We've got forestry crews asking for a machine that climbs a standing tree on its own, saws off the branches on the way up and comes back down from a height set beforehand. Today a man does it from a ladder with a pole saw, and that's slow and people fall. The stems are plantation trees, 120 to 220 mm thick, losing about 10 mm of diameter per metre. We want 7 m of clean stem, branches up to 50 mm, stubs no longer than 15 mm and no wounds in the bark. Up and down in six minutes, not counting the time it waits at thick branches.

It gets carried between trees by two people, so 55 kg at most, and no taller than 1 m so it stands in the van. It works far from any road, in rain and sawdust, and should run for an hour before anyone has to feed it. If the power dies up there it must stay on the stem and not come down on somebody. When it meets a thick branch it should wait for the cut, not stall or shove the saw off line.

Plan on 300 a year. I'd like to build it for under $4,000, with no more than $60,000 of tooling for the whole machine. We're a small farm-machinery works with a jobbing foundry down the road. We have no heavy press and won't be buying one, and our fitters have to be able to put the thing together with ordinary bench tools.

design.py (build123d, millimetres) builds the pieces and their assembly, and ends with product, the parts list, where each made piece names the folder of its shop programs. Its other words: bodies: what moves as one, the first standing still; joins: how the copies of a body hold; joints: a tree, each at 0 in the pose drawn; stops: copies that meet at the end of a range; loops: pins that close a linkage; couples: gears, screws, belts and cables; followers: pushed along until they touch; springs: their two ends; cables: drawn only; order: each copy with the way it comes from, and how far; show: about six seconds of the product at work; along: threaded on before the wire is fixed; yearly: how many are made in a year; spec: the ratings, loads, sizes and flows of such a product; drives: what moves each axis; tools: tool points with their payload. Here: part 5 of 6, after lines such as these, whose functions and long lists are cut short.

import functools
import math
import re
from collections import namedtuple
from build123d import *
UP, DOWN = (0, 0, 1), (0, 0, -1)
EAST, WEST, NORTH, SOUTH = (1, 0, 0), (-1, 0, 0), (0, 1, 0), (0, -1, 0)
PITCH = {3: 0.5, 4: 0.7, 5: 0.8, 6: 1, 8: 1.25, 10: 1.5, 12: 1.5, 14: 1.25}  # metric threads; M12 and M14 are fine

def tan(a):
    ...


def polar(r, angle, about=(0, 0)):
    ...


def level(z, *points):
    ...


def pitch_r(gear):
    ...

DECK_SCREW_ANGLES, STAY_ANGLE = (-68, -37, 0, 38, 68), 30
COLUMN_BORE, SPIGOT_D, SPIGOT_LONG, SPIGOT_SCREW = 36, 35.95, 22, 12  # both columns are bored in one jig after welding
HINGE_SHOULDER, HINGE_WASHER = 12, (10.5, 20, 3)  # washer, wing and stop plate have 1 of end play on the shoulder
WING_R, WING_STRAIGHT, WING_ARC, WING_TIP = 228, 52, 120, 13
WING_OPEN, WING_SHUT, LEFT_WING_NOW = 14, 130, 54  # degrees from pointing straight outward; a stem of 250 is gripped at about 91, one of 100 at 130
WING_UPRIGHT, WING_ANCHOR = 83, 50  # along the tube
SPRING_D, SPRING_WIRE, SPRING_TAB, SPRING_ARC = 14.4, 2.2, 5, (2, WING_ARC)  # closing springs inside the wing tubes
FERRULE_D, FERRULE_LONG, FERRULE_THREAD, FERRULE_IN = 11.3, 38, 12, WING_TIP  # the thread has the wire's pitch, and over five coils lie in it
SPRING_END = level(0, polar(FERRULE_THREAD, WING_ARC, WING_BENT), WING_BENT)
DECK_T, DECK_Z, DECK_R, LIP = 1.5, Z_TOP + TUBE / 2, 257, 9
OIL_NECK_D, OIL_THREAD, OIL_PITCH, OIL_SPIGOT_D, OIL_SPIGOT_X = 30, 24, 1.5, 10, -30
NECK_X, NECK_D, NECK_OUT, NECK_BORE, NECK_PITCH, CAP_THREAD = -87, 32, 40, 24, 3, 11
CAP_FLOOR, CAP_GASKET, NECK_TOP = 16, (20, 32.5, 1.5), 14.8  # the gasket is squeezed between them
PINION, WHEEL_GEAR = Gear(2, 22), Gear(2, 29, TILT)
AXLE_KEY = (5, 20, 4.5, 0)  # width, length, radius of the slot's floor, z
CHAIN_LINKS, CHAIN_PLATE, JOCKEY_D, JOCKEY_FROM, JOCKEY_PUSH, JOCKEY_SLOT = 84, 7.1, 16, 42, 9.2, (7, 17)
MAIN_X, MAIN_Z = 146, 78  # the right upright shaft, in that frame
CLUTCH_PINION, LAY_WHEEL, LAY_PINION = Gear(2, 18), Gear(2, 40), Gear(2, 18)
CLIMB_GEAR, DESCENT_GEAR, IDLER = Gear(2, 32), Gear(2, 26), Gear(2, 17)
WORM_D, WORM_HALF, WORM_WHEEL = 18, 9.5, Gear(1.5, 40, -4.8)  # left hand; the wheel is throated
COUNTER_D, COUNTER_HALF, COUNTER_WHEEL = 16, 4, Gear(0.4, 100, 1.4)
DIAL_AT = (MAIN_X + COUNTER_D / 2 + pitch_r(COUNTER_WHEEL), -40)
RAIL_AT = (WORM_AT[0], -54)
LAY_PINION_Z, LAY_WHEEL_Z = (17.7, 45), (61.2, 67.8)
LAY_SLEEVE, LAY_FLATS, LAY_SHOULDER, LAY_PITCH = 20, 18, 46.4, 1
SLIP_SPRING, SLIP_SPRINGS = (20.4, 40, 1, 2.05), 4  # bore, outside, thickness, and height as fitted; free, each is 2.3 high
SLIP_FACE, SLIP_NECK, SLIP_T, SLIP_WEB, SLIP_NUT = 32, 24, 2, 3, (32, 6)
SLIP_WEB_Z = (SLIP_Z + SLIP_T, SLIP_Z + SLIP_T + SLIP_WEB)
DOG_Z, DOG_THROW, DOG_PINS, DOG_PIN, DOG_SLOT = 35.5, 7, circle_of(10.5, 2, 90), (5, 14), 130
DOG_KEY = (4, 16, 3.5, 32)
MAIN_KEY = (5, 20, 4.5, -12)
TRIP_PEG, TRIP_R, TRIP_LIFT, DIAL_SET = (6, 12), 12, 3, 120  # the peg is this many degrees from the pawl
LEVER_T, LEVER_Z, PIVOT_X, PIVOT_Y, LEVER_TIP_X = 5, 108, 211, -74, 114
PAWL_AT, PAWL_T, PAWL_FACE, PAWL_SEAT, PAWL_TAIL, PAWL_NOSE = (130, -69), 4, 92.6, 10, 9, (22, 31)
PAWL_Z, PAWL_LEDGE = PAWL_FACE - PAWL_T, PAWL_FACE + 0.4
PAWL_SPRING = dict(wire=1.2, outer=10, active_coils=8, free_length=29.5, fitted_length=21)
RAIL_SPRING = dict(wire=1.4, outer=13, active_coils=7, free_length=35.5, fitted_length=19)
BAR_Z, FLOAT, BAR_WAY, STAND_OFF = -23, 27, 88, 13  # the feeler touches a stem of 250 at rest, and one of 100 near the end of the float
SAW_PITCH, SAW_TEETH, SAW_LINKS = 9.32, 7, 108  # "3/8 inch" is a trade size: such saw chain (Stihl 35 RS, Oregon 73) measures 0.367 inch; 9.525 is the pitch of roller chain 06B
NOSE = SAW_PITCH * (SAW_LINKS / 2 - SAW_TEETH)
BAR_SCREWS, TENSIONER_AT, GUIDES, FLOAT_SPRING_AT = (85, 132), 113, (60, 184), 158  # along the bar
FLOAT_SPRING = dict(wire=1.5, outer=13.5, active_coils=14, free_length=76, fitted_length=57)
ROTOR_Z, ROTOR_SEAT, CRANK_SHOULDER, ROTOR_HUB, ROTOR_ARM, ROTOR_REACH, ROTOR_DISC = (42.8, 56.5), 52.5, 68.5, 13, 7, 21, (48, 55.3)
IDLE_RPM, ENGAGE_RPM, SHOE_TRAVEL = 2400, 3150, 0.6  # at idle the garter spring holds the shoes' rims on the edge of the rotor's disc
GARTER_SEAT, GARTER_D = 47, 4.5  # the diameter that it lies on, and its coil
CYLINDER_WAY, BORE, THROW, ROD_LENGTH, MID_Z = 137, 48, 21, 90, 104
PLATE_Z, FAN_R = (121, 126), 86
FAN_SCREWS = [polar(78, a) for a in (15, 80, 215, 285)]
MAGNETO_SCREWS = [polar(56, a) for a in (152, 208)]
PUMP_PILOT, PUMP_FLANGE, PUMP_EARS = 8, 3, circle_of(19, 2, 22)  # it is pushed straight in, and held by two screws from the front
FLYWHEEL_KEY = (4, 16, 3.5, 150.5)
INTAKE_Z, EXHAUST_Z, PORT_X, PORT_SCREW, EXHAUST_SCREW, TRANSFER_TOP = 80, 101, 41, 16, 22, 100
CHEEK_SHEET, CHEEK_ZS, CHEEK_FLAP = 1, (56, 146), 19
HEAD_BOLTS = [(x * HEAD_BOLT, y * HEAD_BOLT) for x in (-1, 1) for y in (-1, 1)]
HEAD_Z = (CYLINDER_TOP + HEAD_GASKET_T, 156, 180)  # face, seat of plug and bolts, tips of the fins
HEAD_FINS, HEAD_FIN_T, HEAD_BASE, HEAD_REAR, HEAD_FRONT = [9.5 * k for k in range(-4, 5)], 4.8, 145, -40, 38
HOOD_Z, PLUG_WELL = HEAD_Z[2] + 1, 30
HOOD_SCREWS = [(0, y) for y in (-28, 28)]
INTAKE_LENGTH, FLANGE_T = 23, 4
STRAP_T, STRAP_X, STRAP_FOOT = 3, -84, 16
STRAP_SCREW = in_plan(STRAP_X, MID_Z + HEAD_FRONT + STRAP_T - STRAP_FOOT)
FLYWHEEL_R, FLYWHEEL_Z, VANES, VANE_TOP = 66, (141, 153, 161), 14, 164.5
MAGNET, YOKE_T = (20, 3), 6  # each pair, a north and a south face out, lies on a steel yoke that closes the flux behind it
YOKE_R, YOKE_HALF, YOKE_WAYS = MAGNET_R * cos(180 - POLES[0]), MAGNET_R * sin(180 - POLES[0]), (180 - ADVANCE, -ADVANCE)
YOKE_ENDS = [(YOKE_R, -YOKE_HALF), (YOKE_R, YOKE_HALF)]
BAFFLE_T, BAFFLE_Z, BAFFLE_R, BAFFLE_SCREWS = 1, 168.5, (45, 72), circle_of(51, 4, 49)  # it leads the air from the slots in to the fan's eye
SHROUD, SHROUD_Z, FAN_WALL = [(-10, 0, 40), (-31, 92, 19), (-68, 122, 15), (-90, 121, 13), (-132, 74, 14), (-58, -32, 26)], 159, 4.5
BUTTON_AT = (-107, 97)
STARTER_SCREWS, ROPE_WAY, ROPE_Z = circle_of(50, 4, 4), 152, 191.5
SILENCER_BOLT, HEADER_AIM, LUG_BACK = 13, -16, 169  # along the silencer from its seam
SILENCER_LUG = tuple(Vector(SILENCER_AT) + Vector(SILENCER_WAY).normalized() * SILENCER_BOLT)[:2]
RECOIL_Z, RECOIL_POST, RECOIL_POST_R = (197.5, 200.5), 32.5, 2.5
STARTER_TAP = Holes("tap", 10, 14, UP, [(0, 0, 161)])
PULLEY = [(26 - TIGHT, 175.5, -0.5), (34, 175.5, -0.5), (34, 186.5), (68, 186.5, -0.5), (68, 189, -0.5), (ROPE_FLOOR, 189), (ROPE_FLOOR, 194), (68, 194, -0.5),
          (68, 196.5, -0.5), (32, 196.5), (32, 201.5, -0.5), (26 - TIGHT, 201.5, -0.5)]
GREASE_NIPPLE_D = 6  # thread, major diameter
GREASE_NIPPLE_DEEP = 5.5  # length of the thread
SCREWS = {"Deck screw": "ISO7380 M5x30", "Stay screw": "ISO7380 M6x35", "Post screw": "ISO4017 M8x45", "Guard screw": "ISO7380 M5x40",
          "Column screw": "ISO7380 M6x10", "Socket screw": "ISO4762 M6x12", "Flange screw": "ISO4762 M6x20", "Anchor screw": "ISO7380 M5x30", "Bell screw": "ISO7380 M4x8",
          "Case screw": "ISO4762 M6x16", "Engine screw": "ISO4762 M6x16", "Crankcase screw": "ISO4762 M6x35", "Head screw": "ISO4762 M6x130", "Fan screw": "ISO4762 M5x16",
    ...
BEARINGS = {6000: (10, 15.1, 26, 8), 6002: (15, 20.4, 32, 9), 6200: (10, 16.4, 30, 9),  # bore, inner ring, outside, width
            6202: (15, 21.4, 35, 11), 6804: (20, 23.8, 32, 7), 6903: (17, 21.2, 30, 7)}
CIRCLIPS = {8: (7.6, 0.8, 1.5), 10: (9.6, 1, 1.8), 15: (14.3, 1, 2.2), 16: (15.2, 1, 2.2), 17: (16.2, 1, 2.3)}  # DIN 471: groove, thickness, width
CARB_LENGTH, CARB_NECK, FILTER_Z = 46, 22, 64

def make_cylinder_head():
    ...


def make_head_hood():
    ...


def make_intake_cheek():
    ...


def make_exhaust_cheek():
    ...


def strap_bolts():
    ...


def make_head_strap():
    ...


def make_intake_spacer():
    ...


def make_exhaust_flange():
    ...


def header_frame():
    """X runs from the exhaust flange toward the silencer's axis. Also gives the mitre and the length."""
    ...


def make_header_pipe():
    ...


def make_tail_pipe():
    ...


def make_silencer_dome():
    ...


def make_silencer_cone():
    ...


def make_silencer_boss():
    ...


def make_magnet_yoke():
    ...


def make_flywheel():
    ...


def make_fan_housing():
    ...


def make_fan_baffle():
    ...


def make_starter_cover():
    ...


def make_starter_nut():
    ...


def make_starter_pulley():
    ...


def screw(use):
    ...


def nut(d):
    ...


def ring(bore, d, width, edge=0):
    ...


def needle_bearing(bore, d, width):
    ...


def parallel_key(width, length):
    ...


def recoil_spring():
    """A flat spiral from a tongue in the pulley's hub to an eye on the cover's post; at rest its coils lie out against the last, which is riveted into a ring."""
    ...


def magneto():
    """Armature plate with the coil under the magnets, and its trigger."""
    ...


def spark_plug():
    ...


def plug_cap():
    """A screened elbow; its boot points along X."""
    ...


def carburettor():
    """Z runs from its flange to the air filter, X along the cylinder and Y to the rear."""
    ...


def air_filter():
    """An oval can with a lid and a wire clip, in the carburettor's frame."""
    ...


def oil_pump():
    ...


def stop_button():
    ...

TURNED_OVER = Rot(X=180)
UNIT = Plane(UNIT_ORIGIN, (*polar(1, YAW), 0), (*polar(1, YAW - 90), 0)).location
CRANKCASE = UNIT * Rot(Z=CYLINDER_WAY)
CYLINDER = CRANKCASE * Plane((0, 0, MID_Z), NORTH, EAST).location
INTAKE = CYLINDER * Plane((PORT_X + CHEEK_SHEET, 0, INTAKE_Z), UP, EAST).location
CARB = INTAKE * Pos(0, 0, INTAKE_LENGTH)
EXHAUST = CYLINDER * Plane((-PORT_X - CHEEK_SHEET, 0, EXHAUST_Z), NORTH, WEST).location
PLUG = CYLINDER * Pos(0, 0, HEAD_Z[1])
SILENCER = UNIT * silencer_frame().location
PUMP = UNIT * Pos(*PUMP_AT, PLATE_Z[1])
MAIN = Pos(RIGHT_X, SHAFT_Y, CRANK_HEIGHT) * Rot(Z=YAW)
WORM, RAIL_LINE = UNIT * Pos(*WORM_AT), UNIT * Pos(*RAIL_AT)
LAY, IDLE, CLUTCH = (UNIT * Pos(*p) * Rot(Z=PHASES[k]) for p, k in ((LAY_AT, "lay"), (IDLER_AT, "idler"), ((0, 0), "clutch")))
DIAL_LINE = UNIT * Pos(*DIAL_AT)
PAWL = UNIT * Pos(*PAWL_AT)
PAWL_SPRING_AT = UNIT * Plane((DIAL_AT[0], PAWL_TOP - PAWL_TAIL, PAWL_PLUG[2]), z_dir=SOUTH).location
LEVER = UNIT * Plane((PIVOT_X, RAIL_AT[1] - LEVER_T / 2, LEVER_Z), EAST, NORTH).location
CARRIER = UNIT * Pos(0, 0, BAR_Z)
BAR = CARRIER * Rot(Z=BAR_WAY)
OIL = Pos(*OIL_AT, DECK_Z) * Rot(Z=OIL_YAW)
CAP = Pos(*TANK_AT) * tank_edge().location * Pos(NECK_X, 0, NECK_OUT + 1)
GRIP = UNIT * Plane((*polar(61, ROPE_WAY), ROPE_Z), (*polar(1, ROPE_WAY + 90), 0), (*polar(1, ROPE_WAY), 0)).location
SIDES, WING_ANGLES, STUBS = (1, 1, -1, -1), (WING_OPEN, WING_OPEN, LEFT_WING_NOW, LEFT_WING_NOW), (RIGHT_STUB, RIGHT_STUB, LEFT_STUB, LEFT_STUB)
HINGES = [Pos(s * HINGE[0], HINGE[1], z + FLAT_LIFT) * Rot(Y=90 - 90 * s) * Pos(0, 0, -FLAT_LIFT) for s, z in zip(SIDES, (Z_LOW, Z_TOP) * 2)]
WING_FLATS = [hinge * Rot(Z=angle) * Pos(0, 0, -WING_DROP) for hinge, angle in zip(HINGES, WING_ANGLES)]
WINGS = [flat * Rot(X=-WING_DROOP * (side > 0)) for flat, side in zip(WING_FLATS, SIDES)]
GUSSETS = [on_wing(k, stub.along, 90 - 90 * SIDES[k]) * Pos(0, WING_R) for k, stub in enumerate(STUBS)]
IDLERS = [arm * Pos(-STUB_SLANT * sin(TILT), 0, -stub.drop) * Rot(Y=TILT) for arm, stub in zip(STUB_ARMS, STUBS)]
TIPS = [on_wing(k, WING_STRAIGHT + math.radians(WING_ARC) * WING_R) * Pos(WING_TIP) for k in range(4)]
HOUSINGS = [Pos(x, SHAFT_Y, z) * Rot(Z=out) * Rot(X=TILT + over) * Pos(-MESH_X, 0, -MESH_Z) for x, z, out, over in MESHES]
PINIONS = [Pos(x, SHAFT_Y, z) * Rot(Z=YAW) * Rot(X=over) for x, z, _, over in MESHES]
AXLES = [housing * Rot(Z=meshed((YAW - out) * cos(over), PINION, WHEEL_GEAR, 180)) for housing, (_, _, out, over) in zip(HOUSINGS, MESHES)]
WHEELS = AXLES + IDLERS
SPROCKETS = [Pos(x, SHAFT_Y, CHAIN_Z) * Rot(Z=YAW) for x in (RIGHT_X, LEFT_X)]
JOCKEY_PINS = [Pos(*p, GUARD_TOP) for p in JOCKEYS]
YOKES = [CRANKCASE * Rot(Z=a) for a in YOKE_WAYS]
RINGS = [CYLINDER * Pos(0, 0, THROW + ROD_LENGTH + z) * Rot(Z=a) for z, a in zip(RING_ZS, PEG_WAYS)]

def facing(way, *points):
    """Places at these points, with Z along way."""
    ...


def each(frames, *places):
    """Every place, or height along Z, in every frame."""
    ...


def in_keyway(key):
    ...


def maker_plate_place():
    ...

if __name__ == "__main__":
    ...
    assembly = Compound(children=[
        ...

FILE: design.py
        CYLINDER * make_cylinder_head(),  # Cylinder head-1
        *each(CYLINDER, *facing(UP, *level(HEAD_Z[1], *HEAD_BOLTS))) * screw("Head screw"),  # Head screw
        CYLINDER * Pos(0, 0, HOOD_Z) * make_head_hood(),  # Head hood-1
        *each(CYLINDER, *facing(UP, *level(HOOD_Z + CHEEK_SHEET, *HOOD_SCREWS))) * screw("Hood screw"),  # Hood screw
        PLUG * spark_plug(),  # Spark plug-1
        PLUG * plug_cap(),  # Plug cap-1
        UNIT * Pos(0, 0, MID_Z + HEAD_FRONT) * make_head_strap(),  # Head strap-1
        *each(UNIT, *facing(UP, *level(MID_Z + HEAD_FRONT + STRAP_T, *strap_bolts()))) * screw("Strap screw"),  # Strap screw
        Pos(*STRAP_SCREW, DECK_Z + DECK_T) * screw("Hanger screw"),  # Hanger screw-1
        Pos(*STRAP_SCREW, DECK_Z - STRAP_T) * TURNED_OVER * nut(6),  # Hanger nut-1
        CYLINDER * Plane((PORT_X + CHEEK_SHEET, 0, 0), UP, WEST).location * make_intake_cheek(),  # Intake cheek-1
        CYLINDER * Plane((-PORT_X, 0, 0), UP, WEST).location * make_exhaust_cheek(),  # Exhaust cheek-1
        INTAKE * make_intake_spacer(),  # Intake spacer-1
        CARB * carburettor(),  # Carburettor-1
        *each(CARB, *[Pos(s * PORT_SCREW, 0, CARB_LENGTH) for s in (-1, 1)]) * screw("Carburettor screw"),  # Carburettor screw
        CARB * air_filter(),  # Air filter-1
        EXHAUST * make_exhaust_flange(),  # Exhaust flange-1
        *each(EXHAUST, *[Pos(s * EXHAUST_SCREW, 0, FLANGE_T) for s in (-1, 1)]) * screw("Exhaust screw"),  # Exhaust screw
        UNIT * header_frame()[0].location * make_header_pipe(),  # Header pipe-1
        SILENCER * make_silencer_dome(),  # Silencer dome-1
        SILENCER * make_silencer_cone(),  # Silencer cone-1
        SILENCER * make_tail_pipe(),  # Tail pipe-1
        UNIT * Pos(*SILENCER_LUG, LUG_BACK) * TURNED_OVER * make_silencer_boss(),  # Silencer boss-1
        UNIT * Pos(*SILENCER_LUG, LUG_BACK + 6) * screw("Silencer screw"),  # Silencer screw-1
        CRANKCASE * magneto(),  # Magneto-1
        *each(CRANKCASE, *facing(UP, *level(PLATE_Z[1] + 3, *MAGNETO_SCREWS))) * screw("Magneto screw"),  # Magneto screw
        CRANKCASE * Pos(0, 0, FLYWHEEL_Z[0] - 1.2) * ring(12.05, 18, 1.2),  # Flywheel washer-1
        CRANKCASE * make_flywheel(),  # Flywheel-1
        CRANKCASE * in_keyway(FLYWHEEL_KEY) * parallel_key(*FLYWHEEL_KEY[:2]),  # Flywheel key-1
        *each(YOKES, *facing(UP, *level(FLYWHEEL_Z[0], *YOKE_ENDS))) * ring(0, *MAGNET, 0.2),  # Magnet
        *each(YOKES, FLYWHEEL_Z[0] + MAGNET[1]) * make_magnet_yoke(),  # Magnet yoke
        *each(YOKES, Pos(YOKE_R, 0, FLYWHEEL_Z[1])) * screw("Yoke screw"),  # Yoke screw
        CRANKCASE * make_starter_nut(),  # Starter nut-1
        UNIT * make_fan_housing(),  # Fan housing-1
        UNIT * Pos(0, 0, BAFFLE_Z - BAFFLE_T) * make_fan_baffle(),  # Fan baffle-1
        *each(UNIT, *facing(DOWN, *level(BAFFLE_Z - BAFFLE_T, *BAFFLE_SCREWS))) * screw("Baffle screw"),  # Baffle screw
        *each(UNIT, *facing(DOWN, *level(PLATE_Z[0], *FAN_SCREWS))) * screw("Fan screw"),  # Fan screw
        UNIT * Pos(*BUTTON_AT, SHROUD_Z) * stop_button(),  # Stop button-1
        PUMP * oil_pump(),  # Oil pump-1
        *each(PUMP, *facing(UP, *level(PUMP_FLANGE, *PUMP_EARS))) * screw("Pump screw"),  # Pump screw
        UNIT * make_starter_pulley(),  # Starter pulley-1
        UNIT * Pos(0, 0, PULLEY[0][1]) * needle_bearing(20, 26, 26),  # Roller clutch-1
        UNIT * recoil_spring(),  # Recoil spring-1
        UNIT * make_starter_cover(),  # Starter cover-1
        *each(UNIT, *facing(UP, *level(188.5, *STARTER_SCREWS))) * screw("Starter screw"),  # Starter screw
    ])


def copies(text):
    """'Deck, Tyre 2, Hook 1-3' gives Deck-1, Tyre-2 and Hook-1 to Hook-3."""
    names = []
    for item in text.split(", "):
        name, first, last = re.fullmatch(r"(.*?)(?: (\d\d?)(?:-(\d+))?)?", item).groups()
        names += [f"{name}-{k}" for k in range(int(first or 1), int(last or first or 1) + 1)]
    return names


def at(frame, *point):
    return [round(v, 3) for v in (frame * Pos(*point)).position] if point else at(frame, 0)


def way(frame, *direction):
    return [round(v, 6) for v in (frame * Pos(*(direction or UP))).position - frame.position]


def made(material, finish, names, **more):
    return {name: {"folder": name.lower().replace(" ", "_"), "material": material, "finish": finish, **more} for name in names.split(", ")}


def bought(name, material, grams, finish="steel", **more):
    return {"bought": name, "material": material, "finish": finish, "grams": grams, **more}


def thread(male, d, start, end, pitch=None):
    return [{"male": male, "d": d, "pitch": pitch or PITCH[d], "from": [0, 0, start], "to": [0, 0, end]}]


def joined(how, *rows):
    """Each row is a copy, then the copies that are joined to it."""
    return [[row[0], other, how] for row in map(copies, rows) for other in row[1:]]


def paired(how, first, second):
    return [[a, b, how] for a, b in zip(copies(first), copies(second), strict=True)]


def joint(name, on, frame, axis=UP, kind="hinge", **more):
    return {"name": name, "type": kind, "on": on, "moves": name, "at": at(frame), "axis": way(frame, *axis), **more}


def geared_to(follower, driver, ratio, between):
    return {"follows": follower, "drive": driver, "ratio": ratio, "between": copies(between)}


def put(text, side=None, travel=60, **more):
    return {"put": [f"@{text[1:]}"] if text[0] == "@" else copies(text), **({"from": list(side), "travel": travel} if side else {}), **more}


def group(name, *steps):
    return {"group": name, "steps": list(steps)}


def cable(d, finish, *points):
    """Each point is a frame and a place in it, and may name its body."""
    spots = [Vector(at(*p[:4])) for p in points]
    ways = [(b - a).normalized() for a, b in zip([spots[0], *spots], [*spots[1:], spots[-1]])]
    return {"d": d, "finish": finish, "through": [[p[4] if len(p) > 4 else "frame", list(s), [round(v, 3) for v in w]] for p, s, w in zip(points, spots, ways)]}


ORANGE, ALLOY, AMBER, WORLD = "#ee8433 paint", "aluminium", "#c98f55 plastic", Location()
FRONT, REAR, RIGHTWARD = way(UNIT), way(UNIT, *DOWN), way(UNIT, *EAST)
BORE_WAY = way(CYLINDER)
WHEEL_NAMES = [f"{side} {height} {kind}" for kind in ("wheel", "idler") for side in ("right", "left") for height in ("low", "high")]
WING_HOOPS, STUB_ARM_COPIES, GUSSET_COPIES = "Right wing hoop 1-2, Left wing hoop 1-2", "Right stub arm 1-2, Left stub arm 1-2", "Outer gusset 1-2, Inner gusset 1-2"
TRAVEL_RATIO = LAY_WHEEL.teeth / CLUTCH_PINION.teeth * CLIMB_GEAR.teeth / LAY_PINION.teeth * WORM_WHEEL.teeth * WHEEL_GEAR.teeth / PINION.teeth
LEVER_SWING = math.degrees(math.asin(DOG_THROW / (PIVOT_X - LEVER_TIP_X)))
PAWL_SWING = math.ceil(math.degrees(TRIP_LIFT / (DIAL_AT[0] - PAWL_AT[0])))


def wheel_pieces(k):
    return f"Tyre {k}, Rim dish {2 * k - 1}-{2 * k}, Wheel rivet {3 * k - 2}-{3 * k}"


def bearing_6002(k):
    return f"Bearing 6002 outer {k}, Bearing 6002 inner {k}"


def wing_pieces(k):
    """Of the wing whose lower hoop has this number."""
    both, side = f"{k}-{k + 1}", ("Right wing hoop 1-2, Right stub arm 1-2, Outer gusset 1-2" if k == 1 else "Left wing hoop 1-2, Left stub arm 1-2, Inner gusset 1-2")
    return ", ".join([*[f"{name} {both}" for name in ("Stop pin", "Stub axle", "Closing spring", "Anchor screw", "Anchor nut", "Ferrule")], side,
                      f"Upright {(k + 5) // 2}, Bearing 6002 inner {2 * k + 7}-{2 * k + 10}, Axle circlip {k + 4}-{k + 5}"])


def wheel_steps(k):
    hub, out, back = f"Drive hub {k}" if k < 5 else f"Idler hub {k - 4}", way(WHEELS[k - 1]), way(WHEELS[k - 1], *DOWN)
    bearings = [put(bearing_6002(2 * k), out)] * (k > 4)  # an idler's outer bearing follows on the stub
    return group(WHEEL_NAMES[k - 1], put(hub), *bearings, put(f"Rim dish {2 * k}", back), put(f"Tyre {k}", out), put(f"Rim dish {2 * k - 1}", out),
                 put(f"Wheel rivet {3 * k - 2}-{3 * k}", out))


def wheel_on(k):
    back = way(WHEELS[k - 1], *DOWN)
    outer = [put(bearing_6002(2 * k - 1), back)] * (k > 4)  # pressed on both rings at once, with stub and hub backed
    return [put("@" + WHEEL_NAMES[k - 1], path=[[28 * v for v in back], [0, 0, math.copysign(50, back[2])]]), *outer, put(f"Axle circlip {k}", back, 20)]


def wheel_drive_steps(k):
    out, back, up, down = (way(frame[k - 1], *d) for frame in (HOUSINGS, PINIONS) for d in (UP, DOWN))
    return [wheel_steps(k),
            group(f"wheel drive {k}", put(f"Wheel housing {k}"), put(f"Neck pin {k}", up, 20), put(f"Wheel neck {k}", up, 70), put(f"Grease nipple {k}", way(HOUSINGS[k - 1], *EAST), 20),
                  put(bearing_6002(2 * k - 1), back), put(f"Wheel axle {k}", back, 100),  # a tube through the empty second seat backs the inner ring
                  put(bearing_6002(2 * k), out),  # pressed on both rings at once, with gear and housing backed
                  put(f"Axle circlip {k + 8}", out, 20), put(f"Wheel pinion {k}", down, 110), put(f"Pinion circlip {k}", up, 20),
                  put(f"Bell cover {k}", back), put(f"Bell screw {3 * k - 2}-{3 * k}", back), put(f"Axle seal {k}", back), put(f"Axle key {k}", way(AXLES[k - 1], *EAST), 20), *wheel_on(k))]


def wing_steps(first):
    side, gusset_name = ("Right", "Outer gusset") if first == 1 else ("Left", "Inner gusset")
    name, steps = f"{side.lower()} wing", [put(f"{side} wing hoop 1"), put(f"Upright {(first + 5) // 2}", UP), put(f"{side} wing hoop 2", UP)]
    for n, k in enumerate((first, first + 1), 1):
        steps += [put(f"{side} stub arm {n}", DOWN), put(f"{gusset_name} {n}", way(GUSSETS[k - 1], 0, -SIDES[k - 1], 0)), put(f"Stub axle {k}", way(IDLERS[k - 1], *DOWN))]
    for k in (first, first + 1):
        frame, beyond = WINGS[k - 1], way(TIPS[k - 1], *EAST)
        steps += [put(f"Stop pin {k}", way(WING_FLATS[k - 1]), 20),
                  put(f"Closing spring {k}", way(frame, *WEST), 200, turn={"at": at(frame, WING_STRAIGHT, WING_R, 0), "axis": way(frame), "angle": WING_ARC + 12}),
                  put(f"Anchor screw {k}", way(frame, 0, 0, SIDES[k - 1])), put(f"Anchor nut {k}", way(frame, 0, 0, -SIDES[k - 1]), 20),
                  group(f"spring end {k}", put(f"Ferrule {k}"), *[put(piece, beyond) for piece in ([f"Hook {k}"] if k < 3 else [f"T handle {(4, 1)[k - 3]}", f"Grip hook {k - 2}"])]),
                  put(f"@spring end {k}", beyond, 30), *wheel_on(k + 4)]
    outward, over = way(WING_FLATS[first - 1], *EAST), way(HINGES[first - 1])
    both, under = f"{first}-{first + 1}", [-v for v in over]
    return [wheel_steps(first + 4), wheel_steps(first + 5), group(name, *steps), put("@" + name, outward), put(f"Hinge washer {both}", under, 20),
            put(f"Hinge screw {both}", under, 30), put(f"Hinge nut {both}", over, 20)]


FRAME_STEPS = [
    put("Lower hoop"), put("Cross tube", NORTH, 150), put("Left column, Right socket", UP, 100),
    put("Right tank stay", UP, 120), put("Left tank stay", UP, 120), put("Tank tray", UP, 120), put("Brace", UP), put("Tank strap", UP, 60), put("Tank bracket", way(maker_plate_place())),
    put("Maker plate", way(maker_plate_place())), put("Plate rivet 1-2", way(maker_plate_place())), put("Upright 1-2", UP), put("Upper hoop", UP), put("Tool holder", NORTH),
    put("Stay", DOWN), put("Stay arm", path=[[0, 0, 20], [-5, 0, 0], [-40, 25, 0], [0, 400, 0]]),
    put("Stop plate 1-2", DOWN, 20), put("Stop plate 3-4", UP, 20),
    *[group(f"{side.lower()} shaft", put(f"{side} shaft"), put(f"Chain sprocket {k}", DOWN), put(f"Set screw {k}", way(SPROCKETS[0], *NORTH), 20)) for k, side in ((1, "Right"), (2, "Left"))],
    *[group(f"jockey {k}", put(f"Jockey pin {k}"), put(f"Jockey roller {k}", UP)) for k in (1, 2)],
    group("guard", put("Chain guard"), put("@jockey 1", DOWN), put("@jockey 2", DOWN), put("Jockey washer 1-2", UP), put("Jockey screw 1-2", UP)),
    group("cap", put("Tank cap"), put("Cap gasket", in_place="opened"), put("Fuel cock", way(CAP), 30)),
    group("tank", put("Fuel tank"), put("Tank neck", way(CAP), 10), put("@cap", way(CAP), 30)), put("@tank", path=[[0, 0, 60], [0, 400, 0]])]
ENGINE_STEPS = [
    group("rod", put("Connecting rod"), put("Big end bearing, Small end bearing", FRONT)),
    group("crank", put("Rear crank"), put("Crankpin", FRONT), put("@rod", FRONT), put("Front crank", FRONT)),
    group("front half", put("Crankcase front"), put("Bearing 6202 outer 2, Bearing 6202 inner 2", REAR)),
    group("piston", put("Piston"), *[put(f"Ring peg {k + 1}", way(RINGS[k], *EAST), 10) for k in (0, 1)], put("Piston ring 1-2", in_place="opened")),
    group("silencer", put("Silencer dome"), put("Silencer cone", way(SILENCER)), put("Tail pipe", way(SILENCER)), put("Silencer boss", FRONT),
          put("Header pipe", way(UNIT * header_frame()[0].location, *WEST)), put("Exhaust flange", way(EXHAUST, *DOWN))),
    group("flywheel", put("Flywheel"), put("Magnet yoke 1-2", REAR), put("Yoke screw 1-2", FRONT), put("Magnet 1-4", REAR)),
    group("fan housing", put("Fan housing"), put("Stop button", FRONT), put("Fan baffle", REAR), put("Baffle screw 1-4", REAR)),
    group("pulley", put("Starter pulley"), put("Roller clutch", REAR), put("Recoil spring", in_place="wound")),
    # Each journal is drawn into its bearing by its own thread, against a tube on the inner ring; the seals follow, over a thimble.
    group("engine", put("Crankcase rear"), put("Bearing 6202 outer 1, Bearing 6202 inner 1", FRONT), put("Crankcase dowel 1-2", FRONT),
          put("Pulse nipple", way(CRANKCASE, *NORTH)), put("@crank", FRONT, 100), put("@front half", FRONT, 100), put("Crankcase screw 1-4", FRONT),
          put("Crank seal 1", REAR), put("Crank seal 2", FRONT), put("@piston", BORE_WAY), put("Gudgeon pin", FRONT),
          put("Gudgeon circlip 1", REAR, 10), put("Gudgeon circlip 2", FRONT, 10),
          put("Cylinder", BORE_WAY, 110), put("Head gasket", BORE_WAY), put("Cylinder head", BORE_WAY), put("Head screw 1-4", BORE_WAY, 170),
          *[put(piece, way(INTAKE)) for piece in ("Intake cheek", "Intake spacer", "Carburettor")],
          put("Carburettor screw 1-2", way(INTAKE), 100), put("Exhaust cheek", path=[way(CYLINDER, 0, 0, 22), way(EXHAUST, 0, 0, 60)]), put("@silencer", way(EXHAUST)),
          *[put(f"Exhaust screw {k}", path=[way(EXHAUST, 0, 0, 13), way(CYLINDER, 0, 0, -21), way(EXHAUST, -120, 0, 0)]) for k in (2, 1)],
          *[put(piece, BORE_WAY) for piece in ("Head hood", "Hood screw 1-2", "Spark plug", "Plug cap")], put("Head strap", FRONT), put("Strap screw 1-2", FRONT),
          put("Magneto", FRONT), put("Magneto screw 1-2", FRONT), put("Flywheel washer", FRONT), put("Flywheel key", way(CRANKCASE, *EAST), 10), put("@flywheel", FRONT), put("Starter nut", FRONT),
          put("@fan housing", FRONT, 80), put("Fan screw 1-4", REAR), put("Silencer screw", FRONT), put("Oil pump", FRONT), put("Pump screw 1-2", FRONT), put("@pulley", FRONT),
          put("Starter cover", FRONT), put("Starter screw 1-4", FRONT))]
GEARBOX_STEPS = [
    group("dial shaft", put("Dial shaft"), put("Trip peg", FRONT), put("Dial seal", in_place="opened"),
          *[put(piece, REAR) for piece in ("Counter wheel", "Friction washer 1", "Friction spring", "Friction washer 2", "Dial circlip")]),
    group("pawl", put("Pawl spindle"), put("Pawl", FRONT)),
    group("shifter", put("Shift rail"), put("Shift fork", REAR), put("Fork circlip", REAR), put("Rail spring", FRONT), put("Dog", UP), put("Dog pin 1-2", FRONT),
          put("@pawl", RIGHTWARD)),
    group("worm", put("Worm shaft"), put("Bearing 6200 outer, Bearing 6200 inner", FRONT)),
    group("main shaft", put("Main shaft"), put("Worm wheel key", RIGHTWARD, 10)),
    group("lay", put("Lay gear"), put("Needle bearing HK1010 1", REAR), put("Needle bearing HK1010 2", FRONT),
          *[put(piece, FRONT) for piece in (*[f"Slip spring {k + 1}" for k in range(SLIP_SPRINGS)], "Slip disc 1", "Lay wheel", "Slip disc 2", "Slip nut")]),
    group("idler", put("Idler gear"), put("Needle bearing HK1010 3", FRONT)),
    group("drum", put("Clutch pinion"), put("Needle bearing HK1214", FRONT), put("Clutch drum", REAR)),
    group("rotor", put("Clutch rotor"), *[put(f"{piece} {k + 1}", way(CRANKCASE, *polar(1, 90 * k), 0), 20) for k in range(4) for piece in ("Clutch shoe", "Shoe lining")],
          put("Garter spring", REAR)),
    group("column", put("Drive column"), put("Lower bush", UP)),
    group("saw shaft", put("Drum lid"), put("Saw shaft", FRONT), put("Drum seal", in_place="opened")),
    group("cover", put("Gear cover"), put("Hose grommet", FRONT), put("Guide bush 1", REAR), put("Guide bush 2, Guide sleeve", FRONT), put("Bearing 6804 outer, Bearing 6804 inner", FRONT),
          put("@saw shaft", FRONT), put("@idler", FRONT), put("Idler screw", FRONT)),
    group("power unit", put("Gear housing"), put("Upper bush", UP), put("Case dowel 1-2", REAR), put("Lay pin", REAR, 90),
          put("@engine", FRONT), put("Engine washer 1-3", REAR), put("Engine screw 1-3", REAR), put("@worm", REAR, 140),
          put("@lay", REAR, 80), *[put(piece, REAR) for piece in ("Drum washer 1", "@drum", "Drum washer 2", "@rotor", "Shoe plate", "Shoe screw 1-4", "Climb gear")],
          put("Dog key", RIGHTWARD, 10), put("@shifter", REAR, 120), put("Descent gear", REAR),
          put("Worm wheel", path=[way(UNIT, 4, 0, 0), way(UNIT, 24, -20, 0), way(UNIT, 0, 0, -100)]), put("@main shaft", DOWN, 140), put("@column", DOWN), put("Flange screw 1-2", DOWN, 25),
          put("@dial shaft", REAR, 140, lead=round(2 * math.pi * pitch_r(COUNTER_WHEEL) / tan(COUNTER_WHEEL.helix)), at=at(DIAL_LINE)), put("Dial", FRONT),
          put("Dial washer", FRONT), put("Dial screw, Index screw 1-2", FRONT),
          put("Bearing 6000 outer, Bearing 6000 inner", REAR), put("Cover gasket", REAR), put("@cover", REAR), put("Case screw 1-9", REAR), put("Filler plug, Vent screw", UP, 15),
          put("Pawl spring", DOWN, 40), put("Pawl plug", DOWN, 20))]
SAW_STEPS = [
    group("bar", put("Guide bar"), put("Nose cheek 1", FRONT), put("Nose bush", REAR), put("Nose bearing", REAR), put("Nose roller", REAR), put("Nose cheek 2", REAR), put("Nose rivet 1-3", FRONT)),
    group("saw", put("Saw carrier"), put("Guide rod, Long guide rod", FRONT), put("Bearing 6903 outer, Bearing 6903 inner", FRONT), put("Saw sprocket", REAR), put("Sprocket circlip", FRONT),
          put("Tensioner", REAR), put("Tensioner nut", FRONT), put("@bar", REAR), put("Bar washer 1-2", FRONT), put("Bar screw 1-2", FRONT), put("Saw chain", in_place="wound"),
          put("Float spring", FRONT))]
FINAL_STEPS = [
    put("@wheel drive 4", path=[[0, 0, 30], [0, 400, 0]]), put("Column screw 7, Oiler screw", SOUTH, 15), put("Column screw 8", WEST, 15),
    put("@power unit", path=[[0, 0, SPIGOT_LONG + 0.4], [500 * v for v in REAR]]), put("Column screw 5", SOUTH, 15), put("Column screw 6", EAST, 15),
    put("Selector lever", RIGHTWARD, 130), put("Lever pin", DOWN, 35), put("Lever gland", in_place="opened"),
    put("Air filter", way(INTAKE), 15), put("Stay post", RIGHTWARD, 40), put("Post washer", UP), put("Post screw", UP), put("Hose clip", in_place="tied"),
    put("@wheel drive 2", UP, 200), put("Socket screw 1", FRONT, 15), put("Socket screw 2", RIGHTWARD, 15),
    *[step for side, k, out in (("right", 1, EAST), ("left", 3, WEST)) for step in (
        group(f"{side} drive", put(f"@wheel drive {k}"), put(f"@{side} shaft", UP, 30)), put(f"@{side} drive", DOWN, 240),
        *[put(f"Column screw {k + n}", path=[[15 * v for v in face], [0, 0, 50], [400 * v for v in out]]) for n, face in enumerate((SOUTH, out))])],
    put("Cross chain", in_place="wound"), put("@guard", path=[[0, 0, 18], [0, 200, 0]]), put("Guard screw 1-2", NORTH), put("Guard nut 1-2", path=[[0, -12, 0], [0, 0, -22], [0, -300, 0]]),
    group("deck", put("Oil tank"), put("Oil tank end 1", way(OIL, *EAST)), put("Oil tank end 2", way(OIL, *WEST)), put("Oil spigot", DOWN), put("Deck", UP), put("Oil neck", UP), put("Oil cap", UP),
          put("Oil elbow", DOWN), put("Oil label", way(OIL, *SOUTH)), put("Lip screw 1-2", UP), put("Lip nut 1-2", DOWN)),
    put("@deck", UP), put("Deck screw 1-5, Stay screw, Hanger screw", UP),
    *[put(f"Deck nut {k}", path=[[0, 0, -12], [*polar(100, a - 90), 0]]) for k, a in enumerate(DECK_SCREW_ANGLES, 1)], put("Hanger nut", path=[[0, 0, -9], [150 * v for v in REAR]]),
    put("@saw", REAR, 130), put("Guide circlip 1-2", FRONT, 5), put("Feeler plate", way(BAR, *EAST), 260), put("Feeler screw 1-2", UP, 20)]

product = {
    "name": "Self-climbing pruning saw",
    "yearly": 300,
    "pieces": {
        **made("mild steel S235", ORANGE, "Lower hoop, Upper hoop, Tool holder, Cross tube, Left column, Right socket, "
               "Right tank stay, Left tank stay, Tank tray, Brace, Tank strap, Tank bracket, Stop plate, Chain guard, Stay, Stay arm, Deck, Oil tank, Oil tank end, "
               "Outer gusset, Inner gusset"),
        **made("structural steel S355", ORANGE, "Upright, Right wing hoop, Left wing hoop, Right stub arm, Left stub arm, Stub axle"),
        **made("structural steel S355", "zinc steel", "Selector lever"),
        **made("wear steel 450 HB", ORANGE, "Feeler plate"),
        **made("mild steel S235", ORANGE, "Oil neck", threads=thread(False, OIL_THREAD, -6, 7, OIL_PITCH)),
        **made("mild steel S235", ORANGE, "Oil spigot", threads=thread(False, 5, -5, 3)),
        **made("aluminium 5052-H32", ORANGE, "Oil label"),
        **made("mild steel S235", "zinc steel", "Drive hub, Idler hub, Stay post, Bell cover, Head strap, Jockey pin, Magnet yoke"),
        **made("mild steel S235", "zinc steel", "Ferrule", threads=thread(True, FERRULE_D, 0, FERRULE_THREAD, SPRING_WIRE)),
        **made("mild steel S235", "#9c8270 paint", "Exhaust flange, Header pipe, Tail pipe, Silencer boss"),
        **made("steel DC01", "#9c8270 paint", "Silencer dome, Silencer cone"),
        **made("steel DC01", "dark grey paint", "Intake cheek, Exhaust cheek"),
        **made("steel DC01", "#85786c paint", "Head hood"),
        **made("steel DC01", "#b9b6ae paint", "Rim dish"),
        **made("mild steel S235", "steel", "Nose rivet"),
        **made("aluminium 5052-H32", "dark grey paint", "Maker plate"),
        **made("aluminium 6061-T6", ALLOY, "Saw carrier, Starter pulley"),
        **made("aluminium 5052-H32", ALLOY, "Fan baffle"),
        **made("aluminium 6061-T6", ALLOY, "Oil cap", threads=thread(True, OIL_THREAD, -3, 4, OIL_PITCH)),
        **made("aluminium 6061-T6", "#c9303c paint", "Dial"),
        **made("aluminium A356", ALLOY, "Gear housing, Gear cover, Drive column, Crankcase rear, Crankcase front, Cylinder head, Piston, Flywheel, Fan housing, Starter cover"),
        **made("cast iron", "dark grey paint", "Cylinder"),
        **made("cast iron", "cast iron", "Wheel housing, Wheel neck"),
        **made("case-hardening steel 16MnCr5", "steel", "Wheel axle, Wheel pinion, Worm shaft, Climb gear, Descent gear, Lay wheel, Idler gear, Clutch pinion, Connecting rod, "
               "Saw sprocket, Nose roller, Nose bush"),
        **made("case-hardening steel 16MnCr5", "steel", "Lay gear", threads=thread(True, LAY_SLEEVE, SLIP_WEB_Z[1], LAY_WHEEL_Z[1], LAY_PITCH)),
        **made("case-hardening steel 16MnCr5", "steel", "Rear crank", threads=thread(True, 10, 43, 49.5)),
        **made("case-hardening steel 16MnCr5", "steel", "Front crank", threads=thread(True, 10, 163, 173)),
        **made("case-hardening steel 16MnCr5", "steel", "Starter nut", threads=thread(False, 10, 161, 161 + STARTER_TAP.depth)),
        **made("steel C45", "steel", "Clutch rotor", threads=thread(False, 10, ROTOR_Z[0], ROTOR_SEAT)),
        **made("alloy steel 42CrMo4", "steel", "Right shaft, Left shaft"),
        **made("steel C45", "steel", "Chain sprocket, Main shaft, Dog, Shift rail, Shift fork, Pawl, Pawl spindle, Dial shaft, Clutch drum, Clutch shoe, Drum lid, Saw shaft, "
               "Guide rod, Long guide rod, Tensioner"),
        **made("wear steel 450 HB", "steel", "Guide bar"),
        **made("spring steel", "steel", "Nose cheek, Shoe plate, Rail spring, Pawl spring, Friction spring, Float spring, Hook, Grip hook"),
        **made("phosphor bronze", "bronze", "Counter wheel, Guide sleeve, Slip disc"),
        **made("copper", "copper", "Head gasket"),
        **made("card", "cork", "Cover gasket"),
        **made("rubber NBR", "black rubber", "Lever gland", flexible=True),
        **made("acetal (POM)", "black plastic", "Jockey roller"),
        **made("phenolic laminate", "#4a3a30 plastic", "Intake spacer"),
        **made("HDPE", "#e3c793 plastic", "Fuel tank"),
        **made("HDPE", "#e3c793 plastic", "Tank neck", threads=thread(True, NECK_D, -1, NECK_TOP, NECK_PITCH)),
        **made("acetal (POM)", "black plastic", "Tank cap", threads=thread(False, NECK_D, 0, CAP_THREAD, NECK_PITCH)),
        **made("rubber NR", "black rubber", "Tyre, T handle"),
        **{use: {"bought": name} for use, name in SCREWS.items()},
        **{use: {"bought": name} for name, uses in {
            "ISO7040 M5": "Guard nut, Deck nut, Lip nut, Anchor nut", "ISO7040 M6": "Tensioner nut, Hanger nut", "ISO7040 M8": "Hinge nut", "ISO4026 M4x4": "Set screw",
            "ISO2338 8x8": "Stop pin", "ISO2338 5x14": "Case dowel", "ISO2338 3x10": "Neck pin", "ISO2338 1.5x4": "Ring peg", "ISO2338 5x30": "Lever pin", "ISO2338 4x12": "Crankcase dowel",
            "ISO7089 M6": "Engine washer, Jockey washer", "ISO7089 M8": "Post washer, Friction washer, Bar washer", "RIVET 5x13": "Wheel rivet", "RIVET 3x3.3": "Plate rivet",
            "ORING 7.3x1.5": "Dial seal", "ORING 65x1.5": "Drum seal"}.items() for use in uses.split(", ")},
        **{f"Bearing {number} {part}": {"bought": f"BEARING {number}"} for number in BEARINGS for part in ("outer", "inner")},  # the 6002, 6804 and 6903 have two seals, and the 6202 has clearance C3
        **{use: bought(f"shaft circlip DIN 471 {d} x {t}, groove {groove} x {t + 0.1:.1f}", "spring steel", round(d * t * wide / 42, 2), "blackened steel", flexible=True)
           for uses, (d, (groove, t, wide)) in zip(("Fork, Dial", "Guide", "Axle", "Pinion", "Sprocket"), CIRCLIPS.items()) for use in [f"{u} circlip" for u in uses.split(", ")]},
        **{use: bought(f"parallel key DIN6885 A {w} x {w} x {length}, steel C45", "steel C45", w * w * length // 130) for use, (w, length, *_) in
           {"Axle key": AXLE_KEY, "Worm wheel key": MAIN_KEY, "Dog key": DOG_KEY, "Flywheel key": FLYWHEEL_KEY}.items()},
        **{use: bought(f"shoulder screw 10 x {length}, M8, ISO 7379, 12.9", "alloy steel 12.9", 14 + 0.6 * length, "blackened steel", threads=thread(True, 8, -2.8, -13))
           for use, length in (("Hinge screw", HINGE_SHOULDER), ("Idler screw", 16))},
        "Hinge washer": bought("nylon washer 10.5 x 20 x 3", "pa66", 0.8, "white plastic"),
        "Needle bearing HK1010": bought("drawn cup needle bearing HK1010, 10 x 14 x 10", "bearing steel 100Cr6", 4),
        "Needle bearing HK1214": bought("drawn cup needle bearing with two seals HK1214-2RS, 12 x 16 x 14", "bearing steel 100Cr6", 8),
        "Big end bearing": bought("needle roller and cage assembly for crank pins KZK 16 x 22 x 12", "bearing steel 100Cr6", 10),
        "Small end bearing": bought("needle roller and cage assembly for piston pins KBK 12 x 16 x 13", "bearing steel 100Cr6", 5),
        "Nose bearing": bought("roller and cage assembly for a saw bar's nose, 10 x 16 x 3.8", "bearing steel 100Cr6", 2.5),
        "Worm wheel": bought("throated bronze worm wheel, module 1.5, 40 teeth, 16 wide, left hand, for a worm of 18, bore 15 with keyway", "phosphor bronze", 420, "bronze"),
        "Dog pin": bought("hardened dowel pin 5 m6 x 14, steel, ISO 8734", "bearing steel 100Cr6", 2.1),
        "Trip peg": bought("hardened dowel pin 6 m6 x 12, steel, ISO 8734", "bearing steel 100Cr6", 2.6),
        "Drum washer": bought("hardened thrust washer 12 x 20 x 0.5", "spring steel", 0.8),
        "Shoe lining": bought("moulded high-friction clutch lining 1.5 x 13.5 x 45, friction 0.45 dry", "phenolic laminate", 1.6, "#4a3a30 plastic"),
        "Grease nipple": bought("grease nipple M6, DIN 71412 A, straight", "zinc steel", 3.1, "zinc steel", threads=thread(True, GREASE_NIPPLE_D, -GREASE_NIPPLE_DEEP, 0)),
        "Axle seal": bought("V-ring seal V-20A for a shaft of 19 to 21, nbr", "rubber NBR", 1.3, "black rubber", flexible=True),
        "Lower bush": bought("sintered bronze bush 18 x 24 x 18", "sintered bronze", 24, "bronze"),
        "Upper bush": bought("sintered bronze bush 12 x 18 x 12", "sintered bronze", 11, "bronze"),
        "Guide bush": bought("sintered bronze bush 10 x 16 x 16", "sintered bronze", 13, "bronze"),
        "Lay pin": bought("hardened and ground shaft 10 h6 x 65", "bearing steel 100Cr6", 40),
        "Crankpin": bought("hardened bearing roller 16 x 30", "bearing steel 100Cr6", 47),
        "Gudgeon pin": bought("piston pin 12 h5 x 8 x 36, case-hardened and lapped", "case-hardening steel 16MnCr5", 18),
        "Gudgeon circlip": bought("bore circlip DIN 472 12 x 1, groove 12.5 x 1.1", "spring steel", 0.4, "blackened steel", flexible=True),
        "Roller clutch": bought("drawn cup roller clutch with bearings HFL2026, 20 x 26 x 26", "bearing steel 100Cr6", 30),
        "Flywheel washer": bought("hardened support washer DIN 988, 12 x 18 x 1.2", "spring steel", 1.3),
        "Dial washer": bought("large or penny washer ISO7093 M4, 12 x 1, zinc steel", "mild steel", 0.77, "zinc steel"),
        "Pulse nipple": bought("hose barb fitting M5, hose 4 mm, straight, brass", "brass", 3.4, "brass", threads=thread(True, 5, -0.8, -4.5)),
        "Oil elbow": bought("swivel elbow hose barb fitting M5, hose 3 mm, nickel-plated brass", "brass", 6, "chrome", threads=thread(True, 5, -0.8, -4.5)),
        "Cap gasket": bought("flat gasket ring 20 x 32.5 x 1.5, nbr", "rubber NBR", 1, "black rubber", flexible=True),
        "Hose clip": bought("cable tie 3.6 x 140, nylon, 180 N", "pa66", 0.4, "black plastic", flexible=True),
        "Crank seal": bought("rotary shaft seal 15 x 26 x 7, type A, fkm", "rubber FKM", 5.5, "black rubber"),
        "Slip spring": bought("disc spring DIN 2093 C 40, 2.3 high, squeezed to 2.05 with 460 N", "spring steel", 7.3),
        "Slip nut": bought("slotted locknut DIN 981 KM4, M20 x 1", "steel C45", 19, threads=thread(False, LAY_SLEEVE, 0, SLIP_NUT[1], LAY_PITCH)),
        **{use: bought("screw plug DIN908 M12x1.5, steel, hexagon socket 6", "mild steel S235", 13, "zinc steel", threads=thread(True, 12, -2.25, -12)) for use in ("Filler plug", "Pawl plug")},
        "Cross chain": bought(f"roller chain 05B-2, duplex, {CHAIN_LINKS} pitches", "steel", 230),
        "Saw chain": bought(f"saw chain, trade size 3/8 inch (true pitch {SAW_PITCH} mm, as Stihl 35 RS), gauge 1.5 mm, {SAW_LINKS // 2} drive links, loop {SAW_LINKS * SAW_PITCH:.1f} mm",
                            "steel", 270, "blackened steel"),
        "Closing spring": bought("extension spring 2.2 x 14.4 x 480, wire EN 10270-1 DH, 60 N initial tension, 0.6 N/mm, with a screw-in tab tapped M5", "spring steel", 255,
                                 threads=[{"male": False, "d": 5, "pitch": PITCH[5], "from": [WING_ANCHOR, 0, -SPRING_TAB / 2], "to": [WING_ANCHOR, 0, SPRING_TAB / 2]},
                                          {"male": False, "d": FERRULE_D, "pitch": SPRING_WIRE, "from": list(SPRING_END[0]), "to": list(SPRING_END[1])}]),
        "Garter spring": bought(f"garter spring 0.9 x {GARTER_D} x 112, wire EN 10270-1 DH, 13 N initial tension, 1.15 N/mm, 70 N on a seat of {GARTER_SEAT}, for engagement at {ENGAGE_RPM} rpm",
                                "spring steel", 7),
        "Recoil spring": bought("starter rewind spring, flat spiral 3 x 0.3 x 3400", "spring steel", 24, flexible=True),
        "Piston ring": bought("two-stroke piston ring 48 x 1.5, notched for a peg, grey iron", "cast iron", 3, flexible=True),
        "Magnet": bought("neodymium disc magnet 20 x 3, N38SH, good to 150 C", "steel", 7.1),
        "Magneto": bought("magneto armature plate with ignition coil and trigger, 12 kV", "steel", 85),
        "Spark plug": bought("spark plug M14 x 1.25, 12 mm reach", "steel", 45, threads=thread(True, 14, 0, -12)),
        "Plug cap": bought("screened spark plug cap, elbow, 1 kOhm", "steel", 35, "zinc steel"),
        "Stop button": bought("ignition stop button M8, closes to earth, 400 V", "brass", 12, "zinc steel", threads=thread(True, 8, 0, -8)),
        "Carburettor": bought(f"diaphragm carburettor, 16 mm bore, with fuel pump, hand throttle and governor, set to idle at {IDLE_RPM} rpm", "aluminium A380", 190, "#6d6a66 paint"),
        "Air filter": bought("wet air filter with intake silencer, 22 mm socket", "aluminium", 210, ALLOY),
        "Oil pump": bought("pulse-driven chain oil pump, flange for two M4", "aluminium A380", 72, ALLOY),
        "Hose grommet": bought("push-in grommet for a 4 mm hose and a 6 mm hole, 7 long, nbr", "rubber NBR", 0.2, "black rubber"),
        "Fuel cock": bought("fuel pick-up grommet with vent, nbr, for a 12 mm hole", "rubber NBR", 8, "#8a3a34 rubber"),
    },
    "bodies": {
        "frame": copies("Lower hoop"),
        "right wing": copies(wing_pieces(1) + ", Hook 1-2"),
        "left wing": copies(wing_pieces(3) + ", Grip hook 1-2, T handle 1, T handle 4"),
        **{WHEEL_NAMES[k - 1]: copies(f"{wheel_pieces(k)}, Drive hub {k}, Wheel axle {k}, Axle key {k}, Axle seal {k}, Axle circlip {k}, Axle circlip {k + 8}, Bearing 6002 inner {2 * k - 1}-{2 * k}")
           for k in range(1, 5)},
        **{WHEEL_NAMES[k - 1]: copies(f"{wheel_pieces(k)}, Idler hub {k - 4}, Bearing 6002 outer {2 * k - 1}-{2 * k}") for k in range(5, 9)},
        "crank": copies("Rear crank, Front crank, Crankpin, Bearing 6202 inner 1-2, Flywheel, Flywheel washer, Flywheel key, Magnet 1-4, Magnet yoke 1-2, Yoke screw 1-2, Starter nut, "
                        "Clutch rotor, Clutch shoe 1-4, Shoe lining 1-4, Garter spring, Shoe plate, Shoe screw 1-4, Drum washer 1-2"),
        "rod": copies("Connecting rod, Big end bearing, Small end bearing"),
        "piston": copies("Piston, Gudgeon pin, Gudgeon circlip 1-2, Piston ring 1-2, Ring peg 1-2"),
        "starter": copies("Starter pulley, Roller clutch"),
        "starter grip": copies("T handle 3"),
        "hook grip": copies("T handle 2"),
        "clutch": copies("Clutch drum, Clutch pinion, Needle bearing HK1214"),
        "saw drive": copies("Drum lid, Saw shaft, Drum seal, Bearing 6804 inner"),
        "lay gear": copies("Lay gear, Lay wheel, Slip spring 1-4, Slip disc 1-2, Slip nut, Needle bearing HK1010 1-2"),  # the wheel slips only while a branch holds the bar
        "idler gear": copies("Idler gear, Needle bearing HK1010 3"),
        "descent gear": copies("Descent gear"),
        "worm": copies("Worm shaft, Bearing 6000 inner, Bearing 6200 inner, Dog key"),
        "climb gear": copies("Climb gear"),
        "dog": copies("Dog, Dog pin 1-2"),
        "rail": copies("Shift rail, Shift fork, Fork circlip"),
        "selector": copies("Selector lever"),
        "pawl": copies("Pawl, Pawl spindle"),
        "right shaft": copies("Main shaft, Worm wheel, Worm wheel key, Right shaft, Chain sprocket 1, Set screw 1, Wheel pinion 1-2, Pinion circlip 1-2"),
        "left shaft": copies("Left shaft, Chain sprocket 2, Set screw 2, Wheel pinion 3-4, Pinion circlip 3-4"),
        "counter": copies("Counter wheel"),
        "dial": copies("Dial shaft, Dial, Dial washer, Dial screw, Dial seal, Dial circlip, Trip peg, Friction spring, Friction washer 1-2"),
        "saw float": copies("Saw carrier, Guide rod, Long guide rod, Guide circlip 1-2, Bearing 6903 outer, Guide bar, Nose cheek 1-2, Nose rivet 1-3, Nose bush, Saw chain, Bar washer 1-2, Bar screw 1-2, "
                            "Tensioner, Tensioner nut, Feeler plate, Feeler screw 1-2"),
        "saw": copies("Saw sprocket, Sprocket circlip, Bearing 6903 inner"),
        "nose": copies("Nose roller, Nose bearing"),
        **{f"jockey {k}": copies(f"Jockey roller {k}") for k in (1, 2)},
    },
    "joins": [
        *joined("weld", "Lower hoop, Upright 1-2, Cross tube, Right tank stay, Left tank stay, Brace, Tank bracket, Stop plate 1, Stop plate 3",
                "Upper hoop, Upright 1-2, Stay, Stop plate 2, Stop plate 4", "Upright 2, Tool holder", "Left column, Brace, Tank strap, Left tank stay", "Right socket, Right tank stay",
                "Cross tube, Left column, Right socket", "Tank strap, Tank tray, Tank bracket", "Tank tray, Right tank stay, Left tank stay", "Stay arm, Stay, Upright 1",
                "Oil tank, Oil tank end 1-2, Oil spigot, Deck", "Deck, Oil neck", "Upright 3, Right wing hoop 1-2", "Upright 4, Left wing hoop 1-2",
                "Silencer dome, Silencer cone, Header pipe", "Silencer cone, Tail pipe, Silencer boss", "Header pipe, Exhaust flange", "Fuel tank, Tank neck"),
        *[pair for pieces in ((WING_HOOPS, STUB_ARM_COPIES), (WING_HOOPS, GUSSET_COPIES), ("Stub axle 1-4", STUB_ARM_COPIES), (GUSSET_COPIES, STUB_ARM_COPIES)) for pair in paired("weld", *pieces)],
        *joined("glue", "Oil tank, Oil label", "Ferrule 3, T handle 4", "Ferrule 4, T handle 1", "Magnet yoke 1, Magnet 1-2", "Magnet yoke 2, Magnet 3-4", "Gear housing, Lever gland",
                *[f"Clutch shoe {k}, Shoe lining {k}" for k in range(1, 5)], *[f"Tyre {k}, Rim dish {2 * k - 1}-{2 * k}" for k in range(1, 9)]),
        *joined("glue", "Clutch pinion, Clutch drum"),  # retaining compound seals the hexagon
        *paired("press", WING_HOOPS + ", Wheel housing 1-4, Wheel axle 1-4", "Stop pin 1-4, Wheel neck 1-4, Axle seal 1-4"),
        *paired("crimp", "Hook 1-2, Grip hook 1-2", "Ferrule 1-4"),
        *joined("press", *[f"Wheel housing {k}, Bearing 6002 outer {2 * k - 1}-{2 * k}" for k in range(1, 5)], *[f"Idler hub {k - 4}, Bearing 6002 outer {2 * k - 1}-{2 * k}" for k in range(5, 9)],
                *[f"Wheel axle {k}, Bearing 6002 inner {2 * k - 1}-{2 * k}" for k in range(1, 5)], *[f"Stub axle {k - 4}, Bearing 6002 inner {2 * k - 1}-{2 * k}" for k in range(5, 9)],
                "Shift rail, Shift fork", "Pawl spindle, Pawl", "Dial shaft, Trip peg", "Rear crank, Bearing 6202 inner 1", "Front crank, Bearing 6202 inner 2", "Saw sprocket, Bearing 6903 inner",
                "Gear housing, Case dowel 1-2, Lay pin, Upper bush, Lever pin", "Gear cover, Guide bush 1-2, Guide sleeve, Bearing 6804 outer", "Drive column, Lower bush", "Dog, Dog pin 1-2",
                "Lay gear, Needle bearing HK1010 1-2", "Idler gear, Needle bearing HK1010 3", "Clutch pinion, Needle bearing HK1214", "Drum lid, Saw shaft, Bearing 6804 inner",
                "Worm shaft, Bearing 6000 inner, Bearing 6200 inner", "Saw carrier, Guide rod, Long guide rod, Bearing 6903 outer", "Crankpin, Rear crank, Front crank",
                "Piston, Gudgeon pin, Ring peg 1-2", "Crankcase rear, Bearing 6202 outer 1, Crank seal 1, Crankcase dowel 1-2",
                "Crankcase front, Bearing 6202 outer 2, Crank seal 2", "Starter pulley, Roller clutch"),
        *joined("press", "Spark plug, Plug cap", "Carburettor, Air filter"),  # each holds by a spring clip of its own
        *joined("stake", "Nose cheek 2, Nose rivet 1-3"),
        *joined("snap", "Tank cap, Fuel cock", "Gear cover, Hose grommet"),
        *joined("tie", "Stay, Hose clip"),
        *joined("rests", "Fuel tank, Tank tray"),
    ],
    "joints": [
        # On the stem each wing is held shut by its two springs, drawn out with up to 230 N and hooked to the frame, so that they follow 80 of taper: round its far upright
        # on a stem over 220, in the hoops' first holes on one over 200, and in their second holes on a thinner one
        joint("right wing", "frame", HINGES[0], range=[0, WING_SHUT - WING_OPEN], holds_by="hand"),
        joint("left wing", "frame", HINGES[2], range=[WING_OPEN - LEFT_WING_NOW, WING_SHUT - LEFT_WING_NOW], holds_by="hand"),
        joint("crank", "frame", UNIT * Pos(0, 0, MID_Z)),
        joint("rod", "crank", CRANKCASE * Pos(THROW, 0, MID_Z)),
        joint("piston", "frame", CYLINDER * Pos(0, 0, THROW + ROD_LENGTH), kind="slide", range=[-2 * THROW, 0]),
        joint("starter", "frame", UNIT * Pos(0, 0, 186)),
        joint("starter grip", "frame", GRIP, slack=True),
        joint("hook grip", "right wing", TIPS[0] * Pos(30, 0, -1.5), EAST, slack=True),
        joint("clutch", "frame", UNIT * Pos(0, 0, 50)),
        joint("lay gear", "frame", LAY * Pos(0, 0, 45)),
        joint("idler gear", "frame", IDLE * Pos(0, 0, 25)),
        joint("descent gear", "frame", WORM * Pos(0, 0, 21)),
        joint("climb gear", "frame", WORM * Pos(0, 0, 43)),
        joint("saw drive", "frame", UNIT * Pos(0, 0, 32)),
        joint("worm", "frame", WORM * Pos(0, 0, MAIN_Z)),
        joint("right shaft", "frame", MAIN),
        joint("left shaft", "frame", SPROCKETS[1]),
        *[joint(f"jockey {k}", "frame", pin_at * Pos(0, 0, -10)) for k, pin_at in enumerate(JOCKEY_PINS, 1)],
        *[joint(name, "frame" if k < 4 else ("right wing", "left wing")[k > 5], WHEELS[k]) for k, name in enumerate(WHEEL_NAMES)],
        joint("counter", "frame", DIAL_LINE * Pos(0, 0, MAIN_Z)),
        joint("dial", "counter", DIAL_LINE * Pos(0, 0, MAIN_Z), holds_by=copies("Friction washer, Counter wheel")),
        joint("selector", "frame", LEVER, range=[-LEVER_SWING, 0], holds_by=copies("Pawl, Shift rail")),
        joint("pawl", "frame", PAWL * Pos(0, 0, PAWL_Z), range=[-PAWL_SWING, 0]),
        joint("rail", "frame", RAIL_LINE * Pos(0, 0, MAIN_Z), kind="slide", range=[-DOG_THROW, 0]),
        joint("dog", "worm", WORM * Pos(0, 0, DOG_Z), kind="slide", range=[-DOG_THROW, 0]),
        joint("saw float", "frame", CARRIER, kind="slide", range=[0, FLOAT]),
        joint("saw", "saw float", BAR),
        joint("nose", "saw float", BAR * Pos(NOSE)),
    ],
    "stops": [
        *[{"joint": wing, "at": end - now, "between": copies(f"Stop pin {k}, Stop plate {k}")}
          for wing, now, k in (("right wing", WING_OPEN, 1), ("left wing", LEFT_WING_NOW, 3)) for end in (WING_OPEN, WING_SHUT)],
        {"joint": "rail", "at": -DOG_THROW, "between": copies("Shift rail, Gear cover")},
        {"joint": "saw float", "at": 0, "between": copies("Guide circlip, Guide bush 2")},
        {"joint": "saw float", "at": FLOAT, "between": copies("Saw carrier, Gear cover")},
    ],
    "loops": [
        {"between": ["rod", "piston"], "at": at(CYLINDER, 0, 0, THROW + ROD_LENGTH), "axis": FRONT},
        {"between": ["rail", "selector"], "type": "slot", "at": at(UNIT, LEVER_TIP_X, RAIL_AT[1], LEVER_Z), "axis": list(UP), "along": RIGHTWARD},
        {"between": ["rail", "dog"], "type": "slot", "at": at(WORM, 0, 0, DOG_Z), "axis": FRONT, "along": list(UP)},  # the fork in the dog's groove
    ],
    "couples": [
        {"follows": "clutch", "drive": "crank", "between": copies("Clutch drum, Shoe lining"), "friction": True, "ratio": 1},
        geared_to("lay gear", "clutch", -CLUTCH_PINION.teeth / LAY_WHEEL.teeth, "Lay wheel, Clutch pinion"),
        geared_to("climb gear", "lay gear", -LAY_PINION.teeth / CLIMB_GEAR.teeth, "Climb gear, Lay gear"),
        geared_to("worm", "climb gear", 1, "Dog pin, Climb gear"),  # once the dog has shifted, the descent gear drives it instead
        geared_to("idler gear", "lay gear", -LAY_PINION.teeth / IDLER.teeth, "Idler gear, Lay gear"),
        geared_to("descent gear", "idler gear", -IDLER.teeth / DESCENT_GEAR.teeth, "Descent gear, Idler gear"),
        geared_to("right shaft", "worm", 1 / WORM_WHEEL.teeth, "Worm wheel, Worm shaft"),
        geared_to("counter", "right shaft", 1 / COUNTER_WHEEL.teeth, "Counter wheel, Main shaft"),
        {"follows": "left shaft", "drive": "right shaft", "between": copies("Chain sprocket 2, Chain sprocket 1"), "belt": "Cross chain-1"},
        *[geared_to(WHEEL_NAMES[k - 1], ("right shaft", "left shaft")[k > 2], (-1) ** k * PINION.teeth / WHEEL_GEAR.teeth, f"Wheel axle {k}, Wheel pinion {k}") for k in range(1, 5)],
        geared_to("saw drive", "clutch", 1, "Drum lid, Clutch drum"),
        geared_to("saw", "saw drive", 1, "Saw sprocket, Saw shaft"),
        {"follows": "nose", "drive": "saw", "between": copies("Nose roller, Saw sprocket"), "belt": "Saw chain-1"},
    ],
    "followers": [{"joint": "pawl", "between": copies("Pawl, Shift rail, Trip peg"), "toward": 1}],
    "springs": [
        {"copy": "Pawl spring-1", "from": ["pawl", at(PAWL_SPRING_AT)], "to": ["frame", at(PAWL_SPRING_AT, 0, 0, PAWL_SPRING["fitted_length"])]},
        {"copy": "Rail spring-1", "from": ["rail", at(RAIL_LINE, 0, 0, LEVER_Z + 7)], "to": ["frame", at(RAIL_LINE, 0, 0, LEVER_Z + 7 + RAIL_SPRING["fitted_length"])]},
        {"copy": "Float spring-1", "from": ["saw float", at(BAR, FLOAT_SPRING_AT, 0, 11)], "to": ["frame", at(BAR, FLOAT_SPRING_AT, 0, 11 + FLOAT_SPRING["fitted_length"])]},
        {"copy": "Recoil spring-1", "from": ["starter", at(UNIT, 14, 0.15, sum(RECOIL_Z) / 2)], "to": ["frame", at(UNIT, RECOIL_POST + RECOIL_POST_R, 0, sum(RECOIL_Z) / 2)]},
    ],
